Subject: two-arm robotic coffee kiosk

We run coffee stands in stations, malls and airports, and can't staff them late. We want a kiosk in which two robot arms make latte art in full view, from the front and both sides. We'd take 60 a year, as a mid-priced product. Your firm builds special machines: sheet metal, machining, printing and welding in house, and foundries, coaters and catalogue suppliers outside.

It stands indoors, at 15 to 30 °C. Over everything that sticks out it may be 1,700 mm wide, 1,750 deep and 2,200 high, with 1 m free behind and beside it. Empty, it may weigh 600 kg; two people must be able to move it into place, where it then stands firm.

Each arm must carry 2 kg close to its tool mount, which is to ISO 9409-1-50-4-M6. We use 8 oz paper cups (rim 90 mm, foot 60, height 92) and 600 ml pitchers. It must house our coffee machine (268 wide, 680 deep with drip tray, 552 high with hopper) and our foam printer (230 x 126 x 150).

One attendant refills it with keys and no tools. Between visits it needs at least 120 cups and 35 litres of fresh water. Milk that has got warm must not be served. A leak of up to 5 litres must stay inside, and the water must stop by itself.

Guests order by phone and take the drink between 500 and 1,000 mm above the floor. Nobody may reach a moving arm, and nothing powered that a guest can touch may push harder than 80 N. EN ISO 10218-2 and EN 60204-1 apply.

The supply is a 230 V single-phase socket to IEC 60309, 32 A. The rated load is 3.5 kW.

---

**What the arms have to reach and hold**

The arms decide the rest, so I start with them. The left one carries the cup, the right one the pitcher. Both could hang from the ceiling and leave the counter free. But guests are to see in from three sides, so my posts stand at the partition and behind it, and the ceiling in front hangs forward from them. An arm up there would stand on a cantilever of 560 mm. I put the arms on the counter, 908 mm apart, over two 38.1 mm square tubes with their own legs to the floor. Under each foot a 12.7 mm plate joins the tubes; the 3 mm counter carries little arm load.

The farthest station is the coffee spout, 729 mm from the left arm's axis (551 across, 478 back). Links of 210, 210.5 and 159.3 mm, plus 171 mm from flange to cup, give 751 mm. That is enough, but only 22 mm short of full stretch.

The worst load is a level, stretched arm with 2 kg held 46 mm beyond the flange. With estimated masses and centres for the links, the shoulder carries 9.81 x (1.25 x 0.11 + 1.8 x 0.30 + 1.1 x 0.42 + 1.0 x 0.50 + 0.8 x 0.60 + 2 x 0.626) = 33 N m. The same sum gives 18 N m at the elbow and 6.2 N m at the wrist's pitch axis, and as much at the forearm's roll when the wrist is bent square. The last axis sees only what hangs off centre: 0.55 kg of pitcher and milk at 84 mm, 0.45 N m. The base has no weight to lift. The stretched arm's inertia is about 1.7 kg m², and the geared rotor adds some 0.4, so 24 N m brings it to 180°/s in about 0.3 s.

**Twelve joints from two cartridges**

Planetary gears are cheaper, but 10 arc minutes of play at 751 mm is 2.2 mm at the cup, which spoils a poured pattern. I use strain wave gears. The larger size, 120 to 1, serves base, shoulder and elbow: its 0.42 N m motor gives about 35 N m after losses of 30 %. The shoulder uses all of it; base and elbow are set to 24. The smaller size, 100 to 1, gives 7 N m to the three wrist axes. The brakes hold 0.4 x 120 = 48 and 0.14 x 100 = 14 N m, above the static loads.

Each joint is a cartridge, tested on the bench and then pushed into its link: crossed roller bearing, reducer, frameless motor, brake, two encoders and a round drive board. Power and bus run through the hollow shaft. Ten 1.1 mm wires lie in a 5.8 mm liner and can twist, so no cable hangs outside where milk and fingers go. A coated friction shim lies between flexspline and output, because six M3 screws on bare steel hold 35 N m, and the peak is 54.

At 120 of each link a year, a die or an injection mould doesn't pay. The links are sand castings in A356 with 3.8 mm walls, milled at the joints. The covers are sintered PA12, painted to match. Housings, shafts and flanges are turned.

**Taking one paper cup, and only one**

Squeezing a full paper cup by its wall dents it and shakes the foam. Two curved fingers carry it under its rim instead. Nested cups stand 7 mm apart and each rim is 3.5 mm high, so 3.5 mm is free between rims. The 6.35 mm finger is relieved on both faces to a 2.55 mm lip, which fits. Six rubber tongues hold the second cup back.

One stack of 120 cups would be 92 + 119 x 7 = 925 mm tall; between floor and counter I have 862. A tube above the counter would stand in the arms' way. So two magazines of 70 hang under the counter, and lifts raise the stacks through 66 mm collars. A sensor stops the lift at the top rim, so the pitch of the stack doesn't matter.

**Handing over without opening the cell**

A flap in the glazing would let an arm in. I lower the drink 295 mm on a round platform into a bay behind a hatch, whose opening runs from 638 to 858 mm above the floor. With the platform down, its hole in the counter is open. So a guard lock holds arms, platform, printer shelf and cup lifts still unless the hatch is shut and bolted. A light curtain stops the hatch, and its driver and the platform's are set to stall at 70 N.

Platform, hatch, printer shelf and both cup stacks use one lift design in three lengths: stepper, lead screw and profile rail on a bent steel frame. At the 250 N stall of the slow lifts, the load hangs 87 mm beyond the nut. That puts 21.8 N m on a rail block good for 36, and 250 x 87 / (21 x 15² / 6) = 28 MPa in the aluminium carriage beside the nut.

**Shell, glazing and water**

The cabinet is square tube and laser-cut sheet, welded and powder coated as one, which suits 60 a year. The bent front pane is 2.04 x 0.754 m of 6 mm acrylic, 11 kg; in glass it would be 23 kg. Acrylic scratches sooner, and I accept that. The side panes are hinged and locked for cleaning, and safety hinges stop the arms when they open.

Water is stored and pumped below the counter: two 20 litre cans of fresh water and one for waste stand in a stainless tray just inside the rear door. The mains switchgear sits above the counter in a welded box with a screwed lid. A leak sensor drops pump and valve. The refrigerator's alarm contact stops milk drinks until an attendant has changed the milk.

The arms' 48 V passes two contactors in series. Four stop buttons, three door switches and the pane hinges drop them, and only a key resets them.

**Building and serving it**

The frame is welded and coated first. Joints, arms and lifts are built on the bench. Then come lifts, hatch and sink, then appliances and switchgear, then the arms, each on two dowels and four M6 screws with one plug, and last skin, doors and glazing. For service the lower skin comes off to reach an arm's plug; the arm itself has to leave folded through an open side pane, which is to be tried. The side doors give access to refrigerator and grounds bin, the rear door to cans and bean hopper. Cups go in from above, through a lift-out door in the partition.

**Check against the brief**

- Size: met. 1,514 mm over the side stop buttons, 1,589 over the front and rear ones, 2,000 high; allowed are 1,700, 1,750 and 2,200. The widest door leaf is 833 mm, inside the free metre.
- Mass: met by estimate, 450 to 520 kg. Six levelling castors carry 250 kg each. Rolling and standing are to be tested.
- 2 kg an arm: not shown yet. At rest at full stretch there is only 2 N m to spare at the shoulder and 0.8 at the wrist, on estimated masses and losses. The links have to be weighed and the sums repeated; if they fall short, the links must get lighter or the drive stronger. The gear's 35 N m is stated at 1,400 rpm, which is 70°/s; lifting at 180°/s, and the gear's life there, are to be tested.
- Tool mount, cups, pitcher, coffee machine and printer: met. Machine and printer are drawn at your sizes, with 55 mm left behind the machine. The mount's dowel hole is reamed to H7; the 6.02 mm of the arm's foot would be 0.008 mm over it. The tools' dowels are h8, at most 6 mm, so they slide in, and are bonded into the tools.
- Stores: met, 140 cups and 40 litres. The single waste can may fill first; its float warns. A full can weighs over 20 kg to lift. So all three stay in place: fresh water is poured in from ten-litre cans, and a hand pump that is to come with the kiosk, a squeeze bulb between two hoses, empties the waste into others. The cans' caps turn by hand.
- Warm milk: the alarm contact covers the refrigerator, but nothing watches the milk left in its hose, which warms up. So after a pause, before cup or pitcher comes under the spout, the computer has the coffee machine run 40 ml of milk to waste through its drip tray. That is twice what 0.7 m of 6 mm hose can hold. This routine has to be written, and the longest safe pause is to be tested.
- Running at 30 °C: to be tested; two fans cool the space behind the partition.
- Leak: met over the tray, which holds about 6.4 litres beside the cans. Missed for the rinse nozzle's hose and the drain hoses of sink and bay, which run partly outside the tray, where no sensor sees a leak. They need a second 5 litre tray, with a sensor that also drops pump and valve, and a drip sheet from it over the frame's floor rail to the first tray. Its shape has to be worked out: it must lie between the two arm controllers, yet reach under the bay's hose, which slants across behind the right one. A split full can would overflow the tray.
- Handover height: met, 638 to 858 mm within your 500 to 1,000. 80 N: not shown. The motors stall at 70, but the hatch opens downward, and its 1 kg of moving parts adds 10, which leaves no margin. Its driver has to be set lower, and the push is to be measured.
- View from three sides and refilling with keys alone: met.
- Latte art: to be tested with real milk. Orders by phone: the computer has a network socket at the rear, but its ordering software is still to be written.
- No reach to a moving arm: service doors, rear door, side panes and hatch are interlocked; stopping times are to be tested.
- Safety standards: missed for the arms' limits; the rest is to be assessed. Stop buttons at the sides and the rear alone would leave a guest at the hatch without one, so the fourth sits beside it. The arms have software limits but no hard stops, though they could reach the glazing. Safety-rated limits on position and speed have to drop the contactors in time for an arm to stop short of the panes. Which safety controller does this, how it reads the joints' encoders and how it ties into the safety relay have to be worked out. The arm's stopping distance is to be tested.
- Power: met. 2,300 + 70 + 2 x 150 + 240 = 2,910 W in normal running. With both arm supplies at their full 480 W it would be 3,570 W before losses, a short overrun. So the controllers hold each arm to 7 A at 48 V, 336 W, and slow a move that would take more: with a tenth lost in the supplies, that makes 2,370 + (2 x 336 + 240) / 0.9 = 3,383 W. Only losses above 19 % would pass 3.5 kW. Plug and isolator suit your 32 A socket.
- Price: not costed. Parts and hours have to be added up before release.

Two more trade-offs: the arms wait while a guest takes the cup, so I promise no hourly output. And the arms' joints have dust seals but their covers have none, so they may be wiped, not hosed.

The arms' safety-rated limits, the hand pump and the second tray, with its sensor and drip sheet, aren't in the model that follows. Next:

1. Work these out and fit them: release waits for them.
2. Weigh the links, set the hatch's driver lower, write the milk routine and the ordering software, and add up the costs: release waits for these too.
3. Do the tests and the safety assessment named above: release also waits for these.

design.py (build123d, millimetres) builds the pieces and their assembly, and ends with product, the parts list, where each made piece names the folder of its shop programs. Its other words: bodies: what moves as one, the first standing still; joins: how the copies of a body hold; joints: a tree, each at 0 in the pose drawn; stops: copies that meet at the end of a range; couples: gears, screws, belts and cables; cables: drawn only; order: each copy with the way it comes from, and how far; show: about six seconds of the product at work; bends: pressed aside as the other moves; yearly: how many are made in a year; spec: the ratings, loads, sizes and flows of such a product; drives: what moves each axis; tools: tool points with their payload. Part 1 of 6:

FILE: design.py
import functools
import math
from collections import defaultdict
from types import SimpleNamespace

from build123d import *


# ---------------------------------------------------------------- stock
SHEET, PANEL, PLATE, STRIP, SLAB = 1.52, 1.9, 3.04, 4.76, 12.7  # sheet and plate gauges
TUBE, TUBE_WALL = 38.1, 2  # square steel tube
PITCH = {2: 0.4, 2.5: 0.45, 3: 0.5, 4: 0.7, 5: 0.8, 6: 1, 10: 1.5, 12: 1.75}  # ISO metric coarse
CLEAR = {2: 2.4, 2.5: 2.9, 3: 3.4, 4: 4.5, 5: 5.5, 6: 6.6, 10: 10.5, 12: 13}
HEAD = {2: 3.8, 2.5: 4.5, 3: 5.5, 4: 7, 5: 8.5, 6: 10}  # ISO 4762
STUD, STUD_FLANGE, STUD_HOLE, WASHER, NYLON = 16, 1, 8, 1.6, 0.8  # weld stud M6, ISO 13918 PT; steel washer M6, nylon washer M4

# ---------------------------------------------------------------- cabinet; y = 0 on the line of the arm bases
HALF, FRONT, CORNER = 718, -321, 496  # outside of the skin, and its front radius
BACK = 1135
DECK, COUNTER, ROOF = 85, 950, 2000
CEILING = COUNTER + 760
SKIRT = 70  # lower edge of skin and doors
PARTITION = 540
INSIDE = HALF - SHEET
UNDER = COUNTER - PLATE
POST_X, POST_Y = INSIDE - TUBE / 2, (PARTITION + SHEET + TUBE / 2, BACK - TUBE / 2)
SPAN = 2 * (INSIDE - TUBE)
GLASS, RIM = 6, 12
ARM_X, PAD, PAD_GAP = 454, 140, 1.5
PLUG_WAY = 70  # under each foot: room for fingers round the plug's coupling ring
BEAM_Y, BEAM_LENGTH, TIE_X, FRONT_TIE = 70, 1200, 230, 220
LEG_X = (BEAM_LENGTH - TUBE - 10) / 2
CASTORS = [(x * side, y) for x, y in ((LEG_X, 0), (680, 560), (680, 1100)) for side in (-1, 1)]  # under the legs and posts
HATCH, HATCH_TOP, HATCH_R, REVEAL = 220, COUNTER - 92, 12, 12.4
BAY_FLOOR, BAY_FRONT, BAY_BACK = HATCH_TOP - HATCH, FRONT + 32, -112
LIGHT_BAR, LIGHT_BAR_Z = (160, 7), HATCH_TOP - HATCH - 37
PLATFORM, PLATFORM_Y, PLATFORM_RING = 120, -183, 136
GRATE, GRATE_Y, NOZZLE_X, OPENING = (345, 200), 204, 72, 120
DRAIN_PANEL, DRAIN_PANEL_Y = (500, 355), 193
BASIN, DRAIN_X = (330, 184, 90), -100
COLLARS, COLLAR_TURNS, COLLAR, COLLAR_RING = [(-560, 395), (-340, 395)], (30, 0), (160, 104, 66), 190
NICHE, NICHE_X, NICHE_Z, NICHE_SLOT = (230, 200), -182, COUNTER + 64, 36
MACHINE, MACHINE_X, MACHINE_Y = (268, 580, 452), 97, 500
CUP_DOOR, CUP_DOOR_X, CUP_DOOR_Z = (312, 640), -479, COUNTER + 352
DOWNLIGHTS = [(-457, 370), (-137, 433), (91, 338), (0, 40), (0, -230)]

# ---------------------------------------------------------------- arm
SHOULDER, UPPER_ARM, FOREARM, HAND = 187, 210, 210.5, 159.3  # axis to axis, and wrist to flange
RANGES = (360, 125, 130, 360, 120, 360)
RATED = (24, 35, 24, 7, 7, 7)  # N m; the boards of J1 and J3 are set below the 35 that motor and reducer give
POSES = {"left": (-8, 13, 118, 11, -42, 172), "right": (-8, 2, -79, -144, 22, 75)}
FOOT, FOOT_CIRCLE, FOOT_HEIGHT, BAND = 124, 110, 20, 96
PIN, PIN_HOLE, FOOT_PINS = 6, 6.02, 90  # the dowels of foot and tools, and the circle of the foot's
MOUNT_HOLE = 6.006  # for the tools' dowel: the middle of H7; the dowel is h8 and slides in it
PIN_SLOT = (8, 6.05)  # the foot's second dowel only clocks it
SEAM = 0.5
FLANGE, FLANGE_CIRCLE, FLANGE_PILOT, FLANGE_THICK, FLANGE_PROUD, FLANGE_RECESS = 63, 50, 31.5, 8, 6, 6  # ISO 9409-1-50-4-M6
WRIST = 76
BUTTONS, PAUSE_BUTTON, TOOL_SOCKET, BUTTON_Z = (65, 115), 0, 180, -14
BUTTON_WAY, SOCKET_WAY, SOCKET_LINER = 3.2, 6, 5.4  # drillings for a button's two wires and for the socket's eight, and the bore of their liner
ZERO_MARK, ZERO_MARK_AT = (2, 0.3), (270, -32)

# ---------------------------------------------------------------- tools
CUP, CUP_STEP, CUP_REACH = (90, 84, 60, 92), 12, 171  # rim, top, foot, height; the lower edge of its outer wall
TOOL, TOOL_LENGTH, NOSE = 68, 46, 100
FINGER, FINGER_STROKE, FINGER_WIDTH = 6.35, 12, 8
RELIEF, RELIEF_BORE = 1.9, CUP[0] + 4  # leaves a lip that goes between the rims of nested cups and over the stripper's tongues
PITCHER, PITCHER_AT, HANDLE = (92, 80, 110), (-63, -84, 55), (16, 2.5)  # foot, mouth, height; its foot on the flange; strap

X, Y, Z = Vector(1, 0, 0), Vector(0, 1, 0), Vector(0, 0, 1)
UP = (Align.CENTER, Align.CENTER, Align.MIN)
DOWN = (Align.CENTER, Align.CENTER, Align.MAX)
CUT = Mode.SUBTRACT


# ---------------------------------------------------------------- sketches and features that many pieces use
def section(*points):
    """Half section of a turned piece, as (diameter, z); a third number breaks that edge."""
    corners, plain = [], [Vector(p[0] / 2, p[1]) for p in points]
    for k, (point, here) in enumerate(zip(points, plain)):
        neighbours = plain[k - 1], plain[(k + 1) % len(plain)]
        corners += [here + (there - here).normalized() * point[2] for there in neighbours] if len(point) > 2 else [here]
    return Plane.XZ * Face(Wire.make_polygon(corners))


def folded(points, thick, radius, plane=Plane.XY):
    """Section of a bent sheet: one face follows the points, and the metal lies on their left."""
    points = [Vector(p) for p in points]
    ways = [(b - a).normalized() for a, b in zip(points, points[1:])]
    lefts = [Z.cross(way) for way in ways]
    others = [p + (a + b) * (thick / (1 + a.dot(b))) for p, a, b in zip(points, [lefts[0], *lefts], [*lefts, lefts[-1]])]
    face = Face(Wire.make_polygon(points + others[::-1]))
    for k, (a, b) in enumerate(zip(ways, ways[1:]), 1):
        for corner, outside in ((points[k], a.cross(b).Z > 0), (others[k], a.cross(b).Z < 0)):
            face = face.fillet_2d(radius + thick * outside, [face.vertices().sort_by_distance(corner)[0]])
    return plane * face


def polar(diameter, angle, z=0):
    return Vector(diameter / 2 * math.cos(math.radians(angle)), diameter / 2 * math.sin(math.radians(angle)), z)


def facing(at, way):
    return Plane(at, z_dir=way).location


def circle_of(diameter, count, z, start=0, way=Z):
    """Places on a bolt circle; way points out of the face."""
    return [facing(polar(diameter, start + 360 * k / count, z), way) for k in range(count)]


def lifted(places, by):
    return [place * Pos(0, 0, by) for place in places]


def corners(width, depth):
    return [(x * width / 2, y * depth / 2) for x in (-1, 1) for y in (-1, 1)]


def rod(diameter, z0, z1, mode=Mode.ADD):
    with Locations((0, 0, min(z0, z1))):
        Cylinder(diameter / 2, abs(z1 - z0), align=UP, mode=mode)


def block(x0, x1, y0, y1, z0, z1, mode=Mode.ADD):
    with Locations(((x0 + x1) / 2, (y0 + y1) / 2, (z0 + z1) / 2)):
        Box(abs(x1 - x0), abs(y1 - y0), abs(z1 - z0), mode=mode)


def drilled(places, diameter, depth, above=0):
    with Locations(*places):
        rod(diameter, -depth, above, CUT)


def tapped(places, thread, depth):
    """Blind thread, with the tap drill three pitches deeper."""
    drilled(places, thread, depth)
    drilled(places, round(thread - PITCH[thread], 2), depth + 3 * PITCH[thread])


def reamed(places, diameter, depth):
    """Blind hole for a dowel, with the drill a little deeper."""
    drilled(places, diameter, depth)
    drilled(places, round(diameter - 0.2, 1), depth + 1)


def countersunk(places, thread, above=0):
    """For the head of an ISO 10642 screw, which may lie a little under the face."""
    top = round(2.24 * thread + 0.04, 1) + 2 * above
    with Locations(*places), Locations((0, 0, above)):
        Cone(thread / 2, top / 2, (top - thread) / 2, align=DOWN, mode=CUT)


def threads(places, thread, depth, male=False):
    return [{"male": male, "d": thread, "pitch": PITCH[thread], "from": tuple(p.position), "to": tuple((p * Pos(0, 0, -depth)).position)} for p in places]


def ring(outside, bore, z0, z1):
    with BuildPart() as part:
        rod(outside, z0, z1)
        rod(bore, z0, z1, CUT)
    return part.part


# ---------------------------------------------------------------- standard parts
def cap_screw(thread, length):
    with BuildPart() as screw:
        rod(thread, -length, 0)
        rod(HEAD[thread], 0, thread)
        with BuildSketch(Plane.XY.offset(thread)):
            RegularPolygon(0.4 * thread, 6, major_radius=False)
        extrude(amount=-thread / 2, mode=CUT)
    return screw.part


def sunk_screw(thread, length):
    with BuildPart() as screw:
        revolve(section((0, 0), (2.24 * thread, 0), (thread, -0.62 * thread), (thread, -length), (0, -length)), Axis.Z)
        with BuildSketch():
            RegularPolygon(0.3 * thread, 6, major_radius=False)
        extrude(amount=-thread / 2, mode=CUT)
    return screw.part


def button_screw(thread, length):
    with BuildPart() as screw:
        revolve(section((0, 0.55 * thread), (0.8 * thread, 0.55 * thread), (1.7 * thread, 0.22 * thread), (1.9 * thread, 0.08 * thread), (1.9 * thread, 0), (thread, 0),
                        (thread, -length), (0, -length)), Axis.Z)
    return screw.part


def tapping_screw(thread, length):
    with BuildPart() as screw:
        revolve(section((0, 0.7 * thread), (1.9 * thread, 0.7 * thread, 0.8), (1.9 * thread, 0), (thread, 0), (thread, -length, 1), (0, -length)), Axis.Z)
    return screw.part


def pin(diameter, z0, z1):
    with BuildPart() as part:
        rod(diameter, z0, z1)
        chamfer(part.edges().filter_by(GeomType.CIRCLE), 0.3)
    return part.part


# ---------------------------------------------------------------- the joint cartridge, in two sizes
# z = 0 is the face of the link that carries it; the output looks along +z.
COLLAR_THICK, SHIELD_THICK, SHOULDER_LENGTH, PILOT_DEPTH, WEB = 3, 2, 5.5, 1.5, 4
BALL_BORE, BALL_OUTSIDE, BALL_WIDTH, BALL_HUB = 12, 21, 5, 24.5  # bearing 6801
BALL_SEAT, BALL_JOURNAL, PRELOAD = BALL_OUTSIDE + 0.02, BALL_BORE + 0.01, 0.6  # G7 at the rear, m5, and the wave washer as fitted
SHAFT_END, SHAFT_FLAT, SHAFT_BORE, CABLE_TUBE, CABLE_BORE, BOSS_BORE = 11, 5.1, 8.8, 7.98, 6.5, 11
TUBE_BUSH = (9, 8, 5)  # outside, bore, length
BRAKE_LENGTH, SPACER, BOARD = 8, 12, 1.6
DISC, DISC_THICK, DISC_HUB, DISC_GAP = 30, 1.5, 14, 1.3  # encoder discs; their gap to the board leaves 0.4 over the chip
ENCODER, DISC_SEAT, DISC_PAST = 2.2, 4.1, 0.5  # the hubs' length on the shaft, on the tube and past its end
BOARD_HOLE, SOCKET, SOCKET_CIRCLE, SOCKET_ANGLES, POST_START = 10, (14.1, 6, 7.3), 38, (62, 118), 30
MOTOR_LEAD, BRAKE_LEAD, LEAD_PITCH, KEY_SOCKET = 210, 330, (4.6, 4.2), (6.75, -20.75, 2.9)
DOWEL, SHIM, LEAD_HOLE, LINER_BORE = 3, 0.1, 3.2, 5.8
SEAL_ROOM, SEAL_BITE = 4, 0.25  # depth of the bore that the seam's seal runs in, and how far its lip is bent
FIT, PILOT, PRESS = 0.03, 0.005, 0.01  # play of a spigot or a bonded seat; of the pilots that centre the reducer, turned to suit its rings; interference


def joint_size(**sizes):
    j = SimpleNamespace(**sizes)
    j.bearing_top = COLLAR_THICK + j.bearing_width
    j.out = j.bearing_top + 2.5
    j.mouth = j.collar + 1
    j.seal_bore = j.collar + 3
    j.spline_back = COLLAR_THICK - j.cup
    j.spline_front = j.spline_back + j.spline_width
    j.shield_back = j.spline_back - SHIELD_THICK
    j.stack_front = j.shield_back - SHOULDER_LENGTH
    j.stack_back = j.stack_front - j.stack
    j.front_ball = j.spline_back - 1.2 - BALL_WIDTH
    j.back_ball = j.stack_back - 1.5 - BALL_WIDTH
    j.housing_back = j.stack_back - j.overhang - 2
    j.plate_back = j.housing_back - 2.5
    j.brake_back = j.plate_back - BRAKE_LENGTH
    j.board = j.plate_back - SPACER
    j.shaft_back = j.board + DISC_GAP
    j.tube_back = j.board - BOARD - DISC_GAP - DISC_SEAT
    j.flats = (j.spline_back + 0.5, j.spline_front), (j.plate_back - 1, j.shaft_back)  # from shoulder to end
    j.bolts = lambda z, way=Z: circle_of(j.bolt_circle, j.bolt_count, z, 0, way)
    j.outputs = lambda z, way=Z: circle_of(j.out_circle, 6, z, 30, way)
    j.dowel = lambda z, way=Z: circle_of(j.out_circle, 1, z, 120, way)
    j.posts = lambda z: circle_of(j.post_circle, 3, z, POST_START, -Z)
    j.brake_screws = lambda z: circle_of(j.brake_circle, 3, z, POST_START, -Z)
    j.lead_hole = circle_of(j.lead_circle - 1.5, 1, j.plate_back, MOTOR_LEAD, -Z)
    j.boss_screws = lambda z: circle_of(j.boss_circle, 6, z, 0, -Z)
    j.spline_screws = lambda z: circle_of(j.spline_circle, j.spline_count, z)
    return j


LARGE = joint_size(name="17", collar=78, bolt_circle=71, bolt_count=8, body=65, bearing_width=11, inner=52, out_circle=40, out_thread=4,
                   spline=60, spline_width=6.5, spline_circle=54, spline_count=12, teeth=43.2, cup=28, boss=27, boss_circle=19,
                   stator=50, stack=14, overhang=4, air=35, rotor=33.8, rotor_bore=26, post_circle=58, brake=40, brake_circle=33, lead_circle=45,
                   ratio=120, peak=54)
SMALL = joint_size(name="14", collar=68, bolt_circle=61, bolt_count=6, body=55, bearing_width=9, inner=44, out_circle=32, out_thread=3,
                   spline=50, spline_width=6, spline_circle=44, spline_count=6, teeth=35.6, cup=24.5, boss=23, boss_circle=17,
                   stator=40, stack=8, overhang=3.6, air=25.5, rotor=24.7, rotor_bore=17, post_circle=48, brake=33, brake_circle=28.5, lead_circle=36.4,
                   ratio=100, peak=19)
BOLT_GRIP, BOSS_THICK, CLAMP_THICK = 8.5, 2.5, 2.5


def joint_housing(j):
    """Carries the output bearing in front, the circular spline in its bore and the stator behind."""
    with BuildPart() as housing:
        revolve(section((j.spline, COLLAR_THICK + 1.5, 0.3), (j.spline + 4 - PILOT, COLLAR_THICK + 1.5, 0.3), (j.spline + 4 - PILOT, COLLAR_THICK), (j.collar, COLLAR_THICK, 0.3),
                        (j.collar, 0, 0.3), (j.body - FIT, 0), (j.body - FIT, j.housing_back, 0.6), (j.stator + 0.05, j.housing_back, 0.4), (j.stator + 0.05, j.stack_front),
                        (j.stator - 2.4, j.stack_front), (j.stator - 2.4, j.shield_back), (j.spline, j.shield_back)), Axis.Z)
        drilled(j.bolts(COLLAR_THICK), CLEAR[3], COLLAR_THICK)
        tapped(j.spline_screws(j.shield_back), 3, 5)
        tapped(j.posts(j.housing_back), 3, 7)
    return housing.part


def bearing_shield(j):
    top = j.front_ball + BALL_WIDTH
    with BuildPart() as shield:
        revolve(section((18.5, j.spline_back), (j.spline - PILOT, j.spline_back, 0.3), (j.spline - PILOT, j.shield_back, 0.5), (BALL_HUB, j.shield_back), (BALL_HUB, j.front_ball, 0.3),
                        (BALL_OUTSIDE + PILOT, j.front_ball, 0.3), (BALL_OUTSIDE + PILOT, top), (18.5, top)), Axis.Z)
        drilled(j.spline_screws(j.spline_back), CLEAR[3], SHIELD_THICK)
    return shield.part


def end_plate(j):
    """The rear bearing is bonded in it while a wave washer preloads the pair."""
    spigot, hub, floor = j.housing_back + 1, j.back_ball + BALL_WIDTH, j.back_ball - PRELOAD
    with BuildPart() as plate:
        revolve(section((BALL_SEAT, hub, 0.3), (BALL_HUB, hub, 0.3), (BALL_HUB, spigot), (j.stator, spigot, 0.3), (j.stator, j.housing_back), (j.body - 0.4, j.housing_back, 0.3),
                        (j.body - 0.4, j.plate_back, 0.5), (18.5, j.plate_back), (18.5, floor), (BALL_SEAT, floor)), Axis.Z)
        drilled(j.posts(j.plate_back), CLEAR[3], 3.5)
        drilled(j.brake_screws(j.plate_back), 2, 3.5)
        drilled(j.lead_hole, LEAD_HOLE, 3.5)
    return plate.part


def rotor_shaft(j):
    """The wave generator is pressed over the flat of its nose, ground to suit; brake hub and encoder disc are bonded on the rear flat, and the rotor against its collar."""
    nose, end, back, seat = SHAFT_END + PRESS, SHAFT_END - FIT, j.back_ball + BALL_WIDTH, j.shaft_back + TUBE_BUSH[2]
    with BuildPart() as shaft:
        revolve(section((SHAFT_BORE, j.spline_front), (nose, j.spline_front, 0.3), (nose, j.spline_back + 0.5), (BALL_JOURNAL, j.spline_back + 0.5, 0.2), (BALL_JOURNAL, j.front_ball),
                        (14.5, j.front_ball), (14.5, j.front_ball - 0.4), (j.rotor_bore + 2, j.front_ball - 0.4), (j.rotor_bore + 2, j.stack_front), (j.rotor_bore - FIT, j.stack_front),
                        (j.rotor_bore - FIT, j.stack_back, 0.4), (14.5, j.stack_back), (14.5, back), (BALL_JOURNAL, back), (BALL_JOURNAL, j.plate_back - 1, 0.2), (end, j.plate_back - 1),
                        (end, j.shaft_back, 0.3), (TUBE_BUSH[0], j.shaft_back, 0.2), (TUBE_BUSH[0], seat), (SHAFT_BORE, seat)), Axis.Z)
        for span in j.flats:
            block(SHAFT_FLAT, SHAFT_END, -SHAFT_END, SHAFT_END, *span, CUT)
    return shaft.part


def on_shaft(outside, z0, z1):
    """A ring whose bore has the shaft's flat."""
    with BuildPart() as part:
        add(ring(outside, SHAFT_END, z0, z1))
        block(SHAFT_FLAT + FIT, SHAFT_END / 2 + 0.5, -3, 3, z0, z1)
    return part.part


def clamp_hub(j):
    """Clamps the flexspline's boss to the output bearing, centres both, and carries the cable tube."""
    face = COLLAR_THICK - BOSS_THICK
    with BuildPart() as hub:
        revolve(section((CABLE_BORE, face + 6, 0.4), (BOSS_BORE - PILOT, face + 6, 0.4), (BOSS_BORE - PILOT, face), (j.boss, face, 0.4), (j.boss, face - CLAMP_THICK, 0.3),
                        (CABLE_TUBE + FIT, face - CLAMP_THICK, 0.3), (CABLE_TUBE + FIT, face + 4), (CABLE_BORE, face + 4)), Axis.Z)
        drilled(j.boss_screws(face - CLAMP_THICK), 3.2, CLAMP_THICK)
    return hub.part


def cable_tube(j):
    """Ground outside: its rear end runs in the rotor shaft's bush and carries the output's encoder disc."""
    return ring(CABLE_TUBE, CABLE_BORE, j.tube_back, COLLAR_THICK - BOSS_THICK + 4)


def cable_liner(j):
    """Keeps the twisting wires off the tube's and the hub's edges."""
    return ring(CABLE_BORE - 2 * FIT, LINER_BORE, j.tube_back - DISC_PAST - 0.2, COLLAR_THICK - BOSS_THICK + 6.5)


def drive_board(j):
    with BuildPart() as board:
        with BuildSketch():
            Circle(j.body / 2 - 0.2)
            Circle(BOARD_HOLE / 2, mode=CUT)
            with PolarLocations(j.post_circle / 2, 3, POST_START):
                Circle(1.6, mode=CUT)
        extrude(amount=BOARD)
    return board.part


def outer_ring(j):
    with BuildPart() as outer:
        revolve(section((j.inner + 0.6, j.bearing_top), (j.collar, j.bearing_top, 0.4), (j.collar, COLLAR_THICK, 0.4), (j.spline + 4, COLLAR_THICK),
                        (j.spline + 4, COLLAR_THICK + 2), (j.inner + 0.6, COLLAR_THICK + 2)), Axis.Z)
        drilled(j.bolts(j.bearing_top), CLEAR[3], j.bearing_width)
        drilled(j.bolts(j.bearing_top), 6, j.bearing_top - BOLT_GRIP)
    return outer.part


def inner_ring(j):
    with BuildPart() as inner:
        revolve(section((BOSS_BORE, j.out, 0.4), (j.inner - FIT, j.out, 0.4), (j.inner - FIT, COLLAR_THICK + 2), (j.boss, COLLAR_THICK + 2), (j.boss, COLLAR_THICK + SHIM),
                        (BOSS_BORE, COLLAR_THICK + SHIM, 0.4)), Axis.Z)
        drilled(j.outputs(j.out), j.out_thread, 8)
        drilled(j.boss_screws(COLLAR_THICK + SHIM), 3, 7)
        drilled(j.dowel(j.out), DOWEL, 5)
    return inner.part


def circular_spline(j):
    with BuildPart() as spline:
        revolve(section((j.teeth + 0.6, j.spline_front), (j.spline - PILOT, j.spline_front, 0.3), (j.spline - PILOT, j.spline_back, 0.3), (j.teeth + 0.6, j.spline_back)), Axis.Z)
        drilled(j.spline_screws(j.spline_front), 3.5, j.spline_width)
    return spline.part


def flexspline(j):
    face, web, rim = COLLAR_THICK - BOSS_THICK, COLLAR_THICK - 1.5, j.spline_back + 0.5
    with BuildPart() as cup:
        revolve(section((BOSS_BORE, COLLAR_THICK), (j.boss, COLLAR_THICK), (j.boss, web), (j.teeth + 0.2, web, 0.8), (j.teeth + 0.2, rim), (j.teeth - 0.8, rim),
                        (j.teeth - 0.8, web - 0.5, 0.5), (j.boss, web - 0.5), (j.boss, face), (BOSS_BORE, face)), Axis.Z)
        drilled(j.boss_screws(face), 3.5, BOSS_THICK)
    return cup.part


def friction_shim(j):
    """Diamond-coated foil between flexspline and output bearing: with it the six M3 screws hold 110 N m, on bare steel only 35."""
    with BuildPart() as shim:
        add(ring(j.boss, BOSS_BORE + 0.2, COLLAR_THICK, COLLAR_THICK + SHIM))
        drilled(j.boss_screws(COLLAR_THICK), 3.5, SHIM)
    return shim.part


def wave_generator(j):
    return on_shaft(j.teeth - 1.2, j.spline_back + 0.5, j.spline_front)


def stator(j):
    return ring(j.stator, j.air, j.stack_back, j.stack_front)


def windings(j):
    with BuildPart() as heads:
        revolve([section((j.air + 1, z), (j.stator - 3.4, z), (j.stator - 3.4, z + way * j.overhang, 1), (j.air + 1, z + way * j.overhang, 1))
                 for z, way in ((j.stack_front, 1), (j.stack_back, -1))], Axis.Z)
    return heads.part


def rotor(j):
    return ring(j.rotor, j.rotor_bore, j.stack_back, j.stack_front)


def brake_body(j):
    with BuildPart() as body:
        rod(j.brake, j.brake_back, j.plate_back)
        rod(SHAFT_END + 2, j.brake_back, j.plate_back, CUT)
        rod(j.brake_circle - 5, j.plate_back - 3.3, j.plate_back - 0.7, CUT)
        drilled(j.brake_screws(j.brake_back), CLEAR[2], BRAKE_LENGTH)
        drilled(j.brake_screws(j.brake_back), 4.1, 1.5)
    return body.part


def brake_disc(j):
    return on_shaft(j.brake_circle - 6, j.plate_back - 3.1, j.plate_back - 1)


def make_ball_inner():
    return ring(14.9, BALL_BORE, 0, BALL_WIDTH)


def make_ball_outer():
    return ring(BALL_OUTSIDE, 15.3, 0, BALL_WIDTH)


def make_preload_washer():
    return ring(BALL_OUTSIDE - 0.4, 17.5, -PRELOAD, 0)


def make_lead_sleeve():
    return ring(LEAD_HOLE - 2 * FIT, 2.6, -3.5, 0)


def make_tube_bush():
    outside, bore, length = TUBE_BUSH
    return ring(outside + 2 * PRESS, bore + 0.02, 0, length)


def make_motor_encoder():
    with BuildPart() as disc:
        add(on_shaft(DISC, 0, DISC_THICK))
        add(on_shaft(DISC_HUB, 0, ENCODER))
    return disc.part


DISC_SCREW = facing((0, -CABLE_TUBE / 2 - 3, (DISC_SEAT - DISC_THICK) / 2), -Y)


def make_output_encoder():
    """Drawn from the tube's end. It slides up to a feeler on the chip, and a set screw holds it there, so that the board can come off."""
    with BuildPart() as disc:
        revolve(section((TUBE_BUSH[1], -DISC_PAST), (DISC_HUB, -DISC_PAST), (DISC_HUB, DISC_SEAT - DISC_THICK), (DISC, DISC_SEAT - DISC_THICK), (DISC, DISC_SEAT),
                        (TUBE_BUSH[1], DISC_SEAT, 0.3)), Axis.Z)
        drilled([DISC_SCREW], 2, 3.5, 0.5)
    return disc.part


def make_spacer():
    with BuildPart() as spacer:
        with BuildSketch():
            RegularPolygon(2.5, 6, major_radius=False)
        extrude(amount=SPACER)
        rod(3, -8, 0)
        rod(3, SPACER - 7, SPACER, CUT)
    return spacer.part


def make_bus_socket():
    with BuildPart() as socket:
        Box(*SOCKET, align=UP)
        block(-1.5, 1.5, SOCKET[1] / 2 - 0.6, SOCKET[1] / 2, 2, SOCKET[2], CUT)  # keyway
    return socket.part


def seam_seal(j):
    """Sits on the housing's collar. Its thin lip leans toward the seam and wipes the next link's bore with about 1.5 N, which drags 0.03 N m."""
    seat, back, tip = j.collar - 0.2, j.collar + 1.4, j.seal_bore + 2 * SEAL_BITE
    with BuildPart() as seal:
        revolve(section((seat, 0), (back, 0), (back, 2.3), (j.seal_bore, 1.2), (tip, 1.4), (back - 0.2, COLLAR_THICK), (seat, COLLAR_THICK)), Axis.Z)
    return seal.part


# ---------------------------------------------------------------- the arm's flowing links
# A link is a bent pipe through ribs. A rib is (ya, za, yb, zb, half width, fullness at a, fullness at b): it stands across
# the link's middle plane from a to b; fullness 2 is an ellipse, 4 nearly square. Origin: where the link's two axes cross; for the upper arm, whose axes are parallel, on the shoulder's.
RIBS = {
    "shoulder": [(48, -159, -48, -159, 48, 2, 2), (48, -128, -48, -128, 48, 2, 2), (48, -101, -48, -106, 48, 2, 2), (43, -84.5, -53, -90, 47, 2, 2.1),
                 (27.5, -77.5, -60, -72, 46, 2, 2.3), (13.5, -71.5, -61, -45, 47, 2.1, 2.6), (10, -63, -61, -7, 49, 2.4, 2.8), (14, -53, -54, 28, 49, 2.4, 2.6),
                 (22, -49, -30, 46, 48, 2.2, 2.2), (30, -48, 2, 48, 48, 2, 2), (38, -48, 38, 48, 48, 2, 2)],
    "upper arm": [(38.5, 48, 38.5, -48, 48, 2, 2), (40, 49, 56, -47, 48, 2, 2), (41, 51, 70, -36, 48, 2.1, 2.2), (41, 52.5, 75, -8, 48, 2.3, 2.8),
                  (39.5, 54.5, 75, 34, 48, 2.5, 3.2), (35.5, 57, 71, 78, 47, 2.5, 3), (27, 60, 61, 114, 47, 2.4, 2.7), (10, 68, 34, 126, 46, 2.3, 2.4),
                  (-14, 82, 4, 134, 45, 2.3, 2.3), (-40, 94, -18, 146, 44, 2.3, 2.2), (-61, 109, -30, 156, 43, 2.6, 2.3), (-69, 140, -35, 160, 43, 3, 2.5),
                  (-70, 180, -37, 162, 43, 3.2, 2.5), (-70, 216, -38, 164, 43, 2.8, 2.3), (-67, 242, -38, 165, 43, 2.2, 2.1), (-54, 253, -37, 166, 43, 2, 2),
                  (-35.5, 253, -35.5, 167, 43, 2, 2)],
    "forearm": [(-35, 43, -35, -43, 43, 2, 2), (-26, 43, 0, -43, 43, 2, 2), (-18, 44, 32, -41, 43, 2.1, 2.2), (-12, 47, 50, -25, 43, 2.3, 2.5),
                (-11, 52, 55, 5, 42, 2.3, 2.7), (-15.5, 56, 53, 36, 40, 2.1, 2.5), (-28.5, 61, 47, 63, 38, 2, 2.2), (-37, 71.5, 40, 85, 38, 2, 2),
                (-38, 96, 38, 102, 38, 2, 2), (-38, 128, 38, 128, 38, 2, 2)],
    "wrist": [(-38, -82, 38, -82, 38, 2, 2), (-38, -71, 40, -74, 38, 2, 2), (-32.5, -60.5, 47, -65, 37, 2, 2.1), (-19, -55.5, 55, -50, 35, 2, 2.3),
              (-6, -50.5, 58, -28, 35, 2, 2.6), (-2, -46, 58, -2, 38, 2.2, 2.8), (-4, -41, 53, 23, 39, 2.3, 2.6), (-9, -38.5, 34, 36, 38, 2.2, 2.2),
              (-15, -38, 6, 38, 38, 2, 2), (-22, -38, -22, 38, 38, 2, 2)],
    "hand": [(-22.5, 38, -22.5, -38, 38, 2, 2), (-23, 38.5, -38, -38, 38, 2, 2), (-23, 39.5, -50, -28, 38, 2.1, 2.2), (-22.5, 41, -55, -6, 38, 2.2, 2.8),
             (-20.5, 43, -55, 24, 37, 2.2, 3), (-11, 46, -54, 50, 35, 2.1, 2.7), (10, 48, -52, 69, 35, 2, 2.3), (30, 56, -46, 83, 37, 2, 2.1),
             (38, 71, -39, 94, 38, 2, 2), (38, 97, -38, 107, 38, 2, 2), (38, 124, -38, 124, 38, 2, 2)],
}
WALL = 3.8  # of castings; covers are 0.8 thinner
RIB_POINTS = 12
DRAFT = 2  # degrees, where a full rib meets the parting plane


def blended(ribs, pitch=9):
    """Ribs at even steps, on curves that pass through the given ones and never overshoot them."""
    steps = [(math.dist(a[:2], b[:2]) + math.dist(a[2:4], b[2:4])) / 2 for a, b in zip(ribs, ribs[1:])]
    rates = [[(v - u) / h for u, v in zip(a, b)] for a, b, h in zip(ribs, ribs[1:], steps)]
    slopes = [rates[0], *([2 * p * q / (p + q) if p * q > 0 else 0 for p, q in zip(a, b)] for a, b in zip(rates, rates[1:])), rates[-1]]
    out, count = [], max(round(sum(steps) / pitch), 24)
    for i in range(count):
        s, k = i * sum(steps) / count, 0
        while s > steps[k]:
            s, k = s - steps[k], k + 1
        t, h = s / steps[k], steps[k]
        out.append([(1 + 2 * t) * (1 - t) ** 2 * a + t * (1 - t) ** 2 * h * p + t * t * (3 - 2 * t) * b + t * t * (t - 1) * h * q
                    for a, b, p, q in zip(ribs[k], ribs[k + 1], slopes[k], slopes[k + 1])])
    return out + [list(ribs[-1])]


def slope(full):
    return math.tan(math.radians(DRAFT)) * min(2 * (full - 2), 1)


def rib_spots(ya, za, yb, zb, half, full_a, full_b):
    """Points on one side of a rib, from a to b."""
    middle, reach, spots = Vector(0, ya + yb, za + zb) / 2, Vector(0, ya - yb, za - zb) / 2, []
    for k in range(RIB_POINTS + 1):
        c, s = math.cos(math.pi * k / RIB_POINTS), abs(math.sin(math.pi * k / RIB_POINTS))
        full = full_a if c > 0 else full_b
        swell = (abs(c) ** full + s ** full) ** (-1 / full)
        spots.append(middle + reach * (c * swell * (1 - slope(full) * s * half / reach.length)) + X * (half * s * swell))
    return spots


def inset(grid, wall):
    """The same points, one wall further in."""
    inner = []
    for before, row, after in zip([grid[0], *grid], grid, [*grid[1:], grid[-1]]):
        around = [Vector(-row[1].X, row[1].Y, row[1].Z), *row, Vector(-row[-2].X, row[-2].Y, row[-2].Z)]
        onward = [X.cross(row[0] - row[-1])] * len(row) if row in (before, after) else [b - a for a, b in zip(before, after)]
        normals = [(b - a).cross(way).normalized() for a, b, way in zip(around, around[2:], onward)]
        inner.append([spot - normal * math.copysign(wall, normals[RIB_POINTS // 2].X) for spot, normal in zip(row, normals)])
    return inner


def rib_outline(spots, fullness):
    across, step = (spots[0] - spots[-1]).normalized(), spots[RIB_POINTS // 2].X * math.pi / RIB_POINTS
    return Wire([Edge.make_spline([Vector(side * p.X, p.Y, p.Z) for p in spots], [(X * way * side - across * slope(full)) * step for way, full in zip((1, -1), fullness)],
                                  parameters=list(range(RIB_POINTS + 1)), scale=False) for side in (1, -1)])


@functools.cache
def skin(link, wall=0.0):
    ribs = blended(RIBS[link])
    grid = [rib_spots(*rib) for rib in ribs]
    return Solid.make_loft([rib_outline(spots, rib[5:]) for spots, rib in zip(inset(grid, wall) if wall else grid, ribs)])


# Each joint: its size, the link that carries it, and the link that it turns; with its seat's plane on each.
def seat(origin, way, across=X):
    return Plane(origin, x_dir=across, z_dir=way).location


J1_Z, J2_Y, J3_Y, J4_Z, J5_Y, J6_Z = -159, 38, -35, 128, -22, 124
AXES = [SimpleNamespace(size=size, host=host, seat=on_host, other=other, mate=on_other) for size, host, on_host, other, on_other in (
    (LARGE, 1, seat((0, 0, J1_Z), -Z), 0, seat((0, 0, SHOULDER + J1_Z), -Z)),
    (LARGE, 1, seat((0, J2_Y, 0), Y), 2, seat((0, J2_Y, 0), Y)),
    (LARGE, 3, seat((0, J3_Y, 0), -Y), 2, seat((0, J3_Y, UPPER_ARM), -Y)),
    (SMALL, 3, seat((0, 0, J4_Z), Z), 4, seat((0, 0, J4_Z - FOREARM), Z)),
    (SMALL, 4, seat((0, J5_Y, 0), -Y, -X), 5, seat((0, J5_Y, 0), -Y, -X)),
    (SMALL, 5, seat((0, 0, J6_Z), Z, -X), 6, seat((0, 0, J6_Z - HAND), Z, -X)))]
LINKS = ["foot", "shoulder", "upper arm", "forearm", "wrist", "hand", "flange"]
SEAT_LENGTH, CABLE_WAY, ADAPTER, ADAPTER_BORE = 12, 18, 8.5, 8
ADAPTER_SCREWS = (0, 180, 240, 300)
ADAPTER_HOLES = [facing(polar(SMALL.inner, angle, SMALL.out + ADAPTER / 2), polar(2, angle)) for angle in ADAPTER_SCREWS]

# A cover lies beyond the plane y and ends, at z = end, in an arc; its screws stand at (x, z).
COVERS = {name: SimpleNamespace(link=link, y=y, end=end, way=way, arc=arc, screws=screws, side=math.copysign(1, y)) for name, link, y, end, way, arc, screws in (
    ("Shoulder cover", "shoulder", -24, -88, 1, 62, [(0, 41), (-41, -60), (41, -60)]),
    ("Arm root cover", "upper arm", J2_Y + LARGE.out + WEB, 106, -1, 56, [(-24, -27), (24, -27), (-41, 66), (41, 66)]),
    ("Elbow cover", "upper arm", J3_Y - LARGE.out - WEB, 113, 1, 52, [(-23, 236), (23, 236), (-37, 148), (37, 148)]),
    ("Forearm cover", "forearm", 26, 72, -1, 56, [(0, -37.5), (-33, 46), (33, 46)]),
    ("Wrist cover", "wrist", 28, -53, 1, 70, [(0, 32.5), (-30, -34), (30, -34)]),
    ("Hand cover", "hand", J5_Y - SMALL.out - WEB, 80, -1, 46, [(0, -30), (-27, 52), (27, 52)]))}
COVER_BOSS, COVER_BOSS_LENGTH, COVER_GRIP, COVER_GAP = 8, 10, 3, 0.3
COVER_WELL, COVER_HEAD = 5, 2.5  # a screw's counterbore, and the height of its head
OPEN_WELLS = ("Forearm cover", "Wrist cover")  # their first screw's counterbore opens outward above the head and leaves no feather edge
FACE_STOCK = 1.6  # on webs and cheeks, milled off with the face under the cover
CHEEK_WAY, CHEEK_START, CHEEK_END, CHEEK_DEPTH, CHEEK_R = 48, 18, 35, 30, 10  # the wires' way between the cheeks; their taper, before and past the cover's screws


def covers_of(link):
    return [cover for cover in COVERS.values() if cover.link == link]


def cover_screws(cover, lift=0):
    return [facing((x, cover.y + cover.side * lift, z), Y * cover.side) for x, z in cover.screws]


def cover_room(cover, shorter=0, higher=0):
    with BuildPart() as room:
        with BuildSketch(Plane.XZ.offset(-cover.y - cover.side * higher)):
            with Locations((0, cover.end + cover.way * (cover.arc + 60))):
                SlotCenterToCenter(120, 2 * (cover.arc - shorter), rotation=90)
        extrude(amount=-50 * cover.side)
    return room.part


def seats_of(link):
    """The joints that a link carries, and those that turn it or turn against it."""
    number = LINKS.index(link)
    return [a for a in AXES if a.host == number], [a for a in AXES if a.other == number]


def web_back(axis):
    return axis.size.out + (ADAPTER + 3 if axis is AXES[3] else WEB)


def cheeks(cover, hub):
    """Under a cover the upper arm is an open channel; these thicken its sides, from the hub to where it closes to a tube."""
    start, end = (cover.screws[-1][1] + cover.way * by for by in (CHEEK_START, -CHEEK_END))
    with BuildPart() as pair:
        with BuildSketch(Plane.XZ.offset(-cover.y - cover.side * FACE_STOCK)) as outline:
            Polygon((BAND / 2, hub), (BAND / 2, end), (CHEEK_WAY / 2, start), (-CHEEK_WAY / 2, start), (-BAND / 2, end), (-BAND / 2, hub), align=None)
            fillet(outline.vertices().sort_by_distance((0, start))[:2], CHEEK_R)
        extrude(amount=CHEEK_DEPTH, dir=Y * -cover.side)
    return pair.part


@functools.cache
def hollow(link):
    """The room inside a link, less its seats, webs, screw bosses and cheeks."""
    carried, mated = seats_of(link)
    with BuildPart() as room:
        add(skin(link, WALL))
        for axis in carried:
            with Locations(axis.seat):
                rod(axis.size.collar + 16, -SEAT_LENGTH, 5, CUT)
        for axis in mated:
            with Locations(axis.mate):
                rod(axis.size.collar + (17 if axis is AXES[1] else 7), -5, web_back(axis) + FACE_STOCK * (axis is not AXES[3]), CUT)
        for cover in covers_of(link):
            drilled(cover_screws(cover), COVER_BOSS, COVER_BOSS_LENGTH, 3)
        if link == "upper arm":
            for cover, axis in zip(covers_of(link), mated):
                add(cheeks(cover, axis.mate.position.Z), mode=CUT)
    return room.part


def output_seat(axis, deeper=0):
    """Cuts the seal's bore, the mouth that passes over the output bearing, the pilot for its inner ring, and the cable way."""
    j, way = axis.size, 11 if deeper else CABLE_WAY
    with Locations(axis.mate):
        add(revolve(section((0, -1), (j.seal_bore + 1, -1), (j.seal_bore + 1, SEAM), (j.seal_bore, SEAM + 0.5), (j.seal_bore, SEAL_ROOM), (j.mouth, SEAL_ROOM),
                            (j.mouth, j.out - PILOT_DEPTH), (j.inner + 0.8, j.out - PILOT_DEPTH), (j.inner, j.out - PILOT_DEPTH + 0.4), (j.inner, j.out + deeper),
                            (way, j.out + deeper), (way, web_back(axis) + 2), (0, web_back(axis) + 2)), Axis.Z, mode=Mode.PRIVATE), mode=CUT)
    if not deeper:
        drilled([axis.mate * p for p in j.outputs(j.out, -Z)], CLEAR[j.out_thread], 6)
        drilled([axis.mate * p for p in j.dowel(j.out, -Z)], DOWEL + FIT, 6)


def adapter_screws():
    """Sunk under the wrist's skin, with white heads."""
    return [facing(polar(WRIST - 7, angle, J4_Z - FOREARM + SMALL.out + ADAPTER / 2), polar(2, angle)) for angle in ADAPTER_SCREWS]


def link_casting(link):
    carried, mated = seats_of(link)
    with BuildPart() as casting:
        add(skin(link))
        add(hollow(link), mode=CUT)
        for cover in covers_of(link):
            add(cover_room(cover), mode=CUT)
            tapped(cover_screws(cover), 2.5, 6)
        for axis in carried:
            j = axis.size
            with Locations(axis.seat):
                add(revolve(section((0, 1), (j.body + 1, 1), (j.body + 1, 0), (j.body, -0.5), (j.body, -SEAT_LENGTH - 1), (0, -SEAT_LENGTH - 1)), Axis.Z, mode=Mode.PRIVATE), mode=CUT)
            tapped([axis.seat * p for p in j.bolts(0)], 3, 8.5)
        for axis in mated:
            output_seat(axis, ADAPTER * (axis is AXES[3]))
        if link == "wrist":
            drilled(adapter_screws(), CLEAR[4], (WRIST - 7 - SMALL.inner) / 2 + 1)
            countersunk(adapter_screws(), 4, 1)
            drilled(lifted(adapter_screws(), 1), 11, 0, 5)
    return casting.part


def link_cover(name):
    cover = COVERS[name]
    with BuildPart() as room:
        add(skin(cover.link, WALL - 0.8))
        drilled(cover_screws(cover), COVER_BOSS, 1, 50)
    with BuildPart() as shell:
        add(skin(cover.link))
        add(cover_room(cover, COVER_GAP), mode=Mode.INTERSECT)
        add(room.part, mode=CUT)
        drilled(cover_screws(cover), CLEAR[2.5], 1, COVER_GRIP)
        drilled(cover_screws(cover, COVER_GRIP), COVER_WELL, 0, 50)
        if name in OPEN_WELLS:
            x, y, z = cover_screws(cover, COVER_GRIP + COVER_HEAD)[0].position
            block(x - COVER_WELL / 2, x + COVER_WELL / 2, y, y + 50 * cover.side, z, z + math.copysign(COVER_BOSS, z), CUT)
    return shell.part


FOOT_SCREWS, FOOT_RECESS, FOOT_PIN_DEPTH = circle_of(FOOT_CIRCLE, 4, 7, 45), 7.5, 5.5
FOOT_HOLE, FOOT_SLOT = circle_of(FOOT_PINS, 2, 0, 0, -Z)  # the slot points at the hole
PIN_LEAD = 0.4  # chamfer at the mouths of both
BASE_SOCKET, BASE_FLANGE, BASE_END, COUPLING, ARM_PLUG = 16, 2.5, -8, 6, (20, 45)  # circular connector M16 x 0.75, IEC 61076-2-106
BASE_SCREWS = circle_of(25, 2, FOOT_RECESS, 0, -Z)


def make_foot():
    top = SHOULDER + J1_Z - SEAM
    with BuildPart() as foot:
        revolve(section((0, FOOT_RECESS), (54, FOOT_RECESS), (54, 0, 0.5), (FOOT, 0, 0.5), (FOOT, 5), (BAND + 2, FOOT_HEIGHT), (BAND - 10, FOOT_HEIGHT), (BAND - 10, top, 0.5), (0, top)), Axis.Z)
        output_seat(AXES[0])
        drilled(FOOT_SCREWS, CLEAR[6], 7)
        drilled(FOOT_SCREWS, 11, 0, FOOT_HEIGHT)
        drilled(BASE_SCREWS, 3, WEB)
        reamed([FOOT_HOLE], PIN_HOLE, FOOT_PIN_DEPTH)
        with BuildSketch(), Locations(FOOT_SLOT.position):
            SlotOverall(*PIN_SLOT)
        extrude(amount=FOOT_PIN_DEPTH, mode=CUT)
        mouths = foot.faces().sort_by(Axis.Z)[0].inner_wires()
        chamfer([edge for place in (FOOT_HOLE, FOOT_SLOT) for edge in mouths.sort_by_distance(place.position)[0].edges()], PIN_LEAD)
    return foot.part


def make_base_socket():
    """Its potted back takes the pull and the twist of the arm's wires."""
    with BuildPart() as socket:
        with BuildSketch(Plane.XY.offset(FOOT_RECESS)):
            SlotOverall(32, 20)
        extrude(amount=-BASE_FLANGE)
        rod(BASE_SOCKET, BASE_END, FOOT_RECESS)
        rod(CABLE_WAY - 0.2, FOOT_RECESS, FOOT_RECESS + WEB - 1)
        drilled(BASE_SCREWS, CLEAR[3], 0, BASE_FLANGE)
    return socket.part


def make_arm_plug():
    """Drawn from its mouth."""
    outside, length = ARM_PLUG
    with BuildPart() as plug:
        revolve(section((0, COUPLING), (BASE_SOCKET, COUPLING), (BASE_SOCKET, 0), (outside, 0, 0.5), (outside, length - 12), (13, length, 1), (0, length)), Axis.Z)
    return plug.part


def make_light_ring():
    with BuildPart() as band:
        revolve(section((BAND - 9.9, FOOT_HEIGHT, 0.4), (BAND, FOOT_HEIGHT, 0.3), (BAND, SHOULDER + J1_Z - SEAM, 0.3), (BAND - 9.9, SHOULDER + J1_Z - SEAM)), Axis.Z)
    return band.part


def make_wrist_adapter():
    j, top = SMALL, SMALL.out + ADAPTER
    with BuildPart() as adapter:
        revolve(section((ADAPTER_BORE, top, 0.8), (j.inner - FIT, top, 0.6), (j.inner - FIT, j.out, 0.3), (BOSS_BORE - FIT, j.out), (BOSS_BORE - FIT, j.out - 2, 0.3),
                        (ADAPTER_BORE, j.out - 2, 0.3)), Axis.Z)
        drilled(j.outputs(top), CLEAR[3], ADAPTER)
        drilled(j.outputs(top), 6, ADAPTER - WEB)
        drilled(j.dowel(top), DOWEL + FIT, ADAPTER)
        tapped(ADAPTER_HOLES, 4, 10)
    return adapter.part


def make_adapter_liner():
    """Leads the wires through the adapter and the wrist's web."""
    return ring(ADAPTER_BORE - 2 * FIT, 6, SMALL.out - 3.5, SMALL.out + ADAPTER + 4)


def flange_screws(z):
    return [facing(polar(FLANGE_CIRCLE, angle, z), Z) for angle in (20, 160, 270)]


def tool_screws(z):
    return circle_of(FLANGE_CIRCLE, 4, z, 45)


def tool_pin(way=Z):
    return circle_of(FLANGE_CIRCLE, 1, 0, 90, way)


def flange_dowel(z):
    return circle_of(FLANGE_CIRCLE, 1, z, 200)


def ring_fittings(angles):
    return [facing(polar(WRIST, angle, BUTTON_Z), polar(2, angle)) for angle in angles]


def zero_mark():
    angle, z = ZERO_MARK_AT
    return [facing(polar(WRIST, angle, z), polar(2, angle))]


RING_WALL = 18  # from the ring's outside into its hollow
SOCKET_THREAD, SOCKET_FACE, SOCKET_FLOOR = 8, 0.6, -4  # circular connector M8 x 1, IEC 61076-2-104
FUSE = (3, 8)  # in its sleeve


def make_flange_ring():
    back, floor = J6_Z - HAND + SEAM, J6_Z - HAND + SMALL.out + WEB
    with BuildPart() as collar:
        revolve(section((0, back), (WRIST, back, 0.4), (WRIST, -FLANGE_PROUD, 1), (FLANGE, -FLANGE_PROUD, 0.4), (FLANGE, -FLANGE_THICK), (41, -FLANGE_THICK), (41, floor), (0, floor)), Axis.Z)
        output_seat(AXES[5])
        tapped(flange_screws(-FLANGE_THICK), 3, 7)
        reamed(flange_dowel(-FLANGE_THICK), DOWEL, 4)
        drilled(ring_fittings((*BUTTONS, PAUSE_BUTTON, TOOL_SOCKET)), 9, 7)
        with Locations(*ring_fittings((*BUTTONS, PAUSE_BUTTON, TOOL_SOCKET))), Locations((0, 0, -7)):
            Cone(0, 4.5, 2.7, align=DOWN, mode=CUT)
        drilled(ring_fittings((*BUTTONS, PAUSE_BUTTON)), BUTTON_WAY, RING_WALL)
        drilled(ring_fittings([TOOL_SOCKET]), SOCKET_WAY, RING_WALL)
        drilled(zero_mark(), *ZERO_MARK)
    return collar.part


def make_tool_flange():
    with BuildPart() as flange:
        revolve(section((FLANGE_PILOT, 0, 0.5), (FLANGE - FIT, 0, 0.5), (FLANGE - FIT, -FLANGE_THICK, 0.5), (12, -FLANGE_THICK, 0.5), (12, -FLANGE_RECESS), (FLANGE_PILOT, -FLANGE_RECESS)), Axis.Z)
        drilled(tool_screws(0), 6, FLANGE_THICK)
        drilled(tool_pin(), MOUNT_HOLE, FLANGE_THICK)
        drilled(flange_dowel(0), DOWEL + FIT, FLANGE_THICK)
        drilled(flange_screws(0), CLEAR[3], FLANGE_THICK)
        drilled(flange_screws(0), 6.2, 5)
    return flange.part


def make_ring_button():
    with BuildPart() as button:
        revolve(section((0, -7), (8.95, -7), (8.95, 0.6, 0.4), (6.5, 0.6), (6.5, 0.2), (5.5, 0.2), (5.5, 1, 0.4), (0, 1)), Axis.Z)
    return button.part


def make_tool_socket():
    with BuildPart() as socket:
        revolve(section((0, -7), (8.95, -7), (8.95, SOCKET_FACE, 0.1), (SOCKET_THREAD, SOCKET_FACE), (SOCKET_THREAD, SOCKET_FLOOR), (5, SOCKET_FLOOR), (5, 0), (0, 0)), Axis.Z)
    return socket.part


def make_socket_liner():
    """Keeps the 48 V wires off the drilling's edges."""
    return ring(SOCKET_WAY - 2 * FIT, SOCKET_LINER, -RING_WALL, 10 - RING_WALL)


def make_tool_fuse():
    with BuildPart() as fuse:
        Box(FUSE[0], FUSE[0], FUSE[1])
        fillet(fuse.edges().filter_by(Axis.Z), 0.6)
    return fuse.part


def make_socket_cap():
    """Screwed into the tool socket, it keeps milk and water off the contacts."""
    top = SOCKET_FACE + 1.6
    with BuildPart() as cap:
        revolve(section((0, top), (10, top, 0.4), (10, SOCKET_FACE), (SOCKET_THREAD, SOCKET_FACE), (SOCKET_THREAD, SOCKET_FLOOR + 0.6, 0.3), (5.4, SOCKET_FLOOR + 0.6), (5.4, 0.3), (0, 0.3)), Axis.Z)
        block(-5, 5, -0.5, 0.5, top - 0.8, top, CUT)
    return cap.part


# ---------------------------------------------------------------- tools, drawn on the flange: z out of it, x up the cup or pitcher
TOOL_FLOOR, TOOL_GRIP, SLEEVE = 11, 4.5, 9
GRIPPER, JAW, GRIPPER_PLUG = (24, 48, 50), (4, 9, 116.5), (7, -8, TOOL_FLOOR + 5)
FINGER_SCREWS = (105, 113)

GRIPPER_SCREWS = [facing((0, y, TOOL_FLOOR), -Z) for y in (-17, 17)]
CONE_SCREW = facing((-TOOL / 2, 0, TOOL_LENGTH - 4), -X)
CAP_SCREWS, CAP_SEAT, INSERT = [facing((0, 9, z), Y) for z in (39, 74)], 1.5, (5, 8)
CAP_INSERTS = lifted(CAP_SCREWS, CAP_SEAT - 9)
SADDLE = (62, 10)  # fills the handle's loop
HOLDER_WELL, FLUTE_Z = 10.8, 18  # the flange screws' counterbores, and where they open into flutes at the holder's corners
JAW_SLOT, JAW_SLOT_OPEN = (-FINGER / 2 - JAW[0] - 0.6, -FINGER / 2 + 0.6), 17  # its flanks, and how deep it runs out through the cone's sides


def make_tool_base():
    with BuildPart() as base:
        revolve(section((8, -3, 0.5), (FLANGE_PILOT - FIT, -3, 0.5), (FLANGE_PILOT - FIT, 0), (TOOL, 0, 1), (TOOL, TOOL_LENGTH, 0.3), (TOOL - 6, TOOL_LENGTH, 0.4),
                        (TOOL - 6, TOOL_FLOOR), (8, TOOL_FLOOR, 0.5)), Axis.Z)
        drilled(tool_screws(TOOL_FLOOR), CLEAR[6], TOOL_FLOOR)
        drilled(tool_screws(TOOL_FLOOR), 10.6, TOOL_FLOOR - TOOL_GRIP)
        drilled([p * Pos(0, 0, TOOL_FLOOR + 3) for p in GRIPPER_SCREWS], CLEAR[3], TOOL_FLOOR + 3)
        drilled([p * Pos(0, 0, TOOL_FLOOR + 3) for p in GRIPPER_SCREWS], 6, 8)
        drilled([CONE_SCREW], 3, 3.5)
        reamed(tool_pin(-Z), PIN, PIN)
    return base.part


def make_tool_cone():
    with BuildPart() as cone:
        for wall, mode in ((0, Mode.ADD), (2.4, CUT)):
            with BuildSketch(Plane.XY.offset(TOOL_LENGTH + 3)):
                Circle(TOOL / 2 - 2.1 * wall)
            with BuildSketch(Plane.XY.offset(NOSE - wall)):
                Ellipse(11 - wall, 22 - wall)
            loft(mode=mode)
        rod(TOOL, TOOL_LENGTH, TOOL_LENGTH + 3)
        rod(TOOL - 6.4, TOOL_LENGTH - 8, TOOL_LENGTH)
        rod(TOOL - 4.2 * 2.4, TOOL_LENGTH - 8, TOOL_LENGTH + 3, CUT)
        block(*JAW_SLOT, -JAW[1] - FINGER_STROKE - 1, JAW[1] + FINGER_STROKE + 1, NOSE - 24, NOSE, CUT)
        block(*JAW_SLOT, -TOOL / 2, TOOL / 2, NOSE - JAW_SLOT_OPEN, NOSE, CUT)
    return cone.part


def make_gripper_body():
    with BuildPart() as body:
        with Locations((0, 0, TOOL_FLOOR)):
            Box(*GRIPPER, align=UP)
        chamfer(body.edges().filter_by(Axis.Z), 3)
        drilled(GRIPPER_SCREWS, 3, 8)
        rod(*GRIPPER_PLUG, CUT)
        block(-FINGER / 2 - JAW[0] - 0.1, -FINGER / 2 + 0.1, -JAW[1] - FINGER_STROKE - 0.2, JAW[1] + FINGER_STROKE + 0.2, TOOL_FLOOR + GRIPPER[2] - 12, TOOL_FLOOR + GRIPPER[2], CUT)
        block(-FINGER / 2 - JAW[0] - 2.1, -FINGER / 2 + 2.1, -JAW[1] - FINGER_STROKE - 0.2, JAW[1] + FINGER_STROKE + 0.2, TOOL_FLOOR + GRIPPER[2] - 12, TOOL_FLOOR + GRIPPER[2] - 6, CUT)
    return body.part


def make_gripper_jaw():
    """Drawn about its own middle along the stroke."""
    top = TOOL_FLOOR + GRIPPER[2]
    with BuildPart() as jaw:
        block(-FINGER / 2 - JAW[0], -FINGER / 2, -JAW[1] / 2 + 0.2, JAW[1] / 2 - 0.2, top - 11.9, JAW[2])
        block(-FINGER / 2 - JAW[0] - 2, -FINGER / 2 + 2, -JAW[1] / 2 + 0.2, JAW[1] / 2 - 0.2, top - 11.9, top - 6.1)
        drilled([facing((0, 0, z), X) for z in FINGER_SCREWS], CLEAR[3], 10)
    return jaw.part
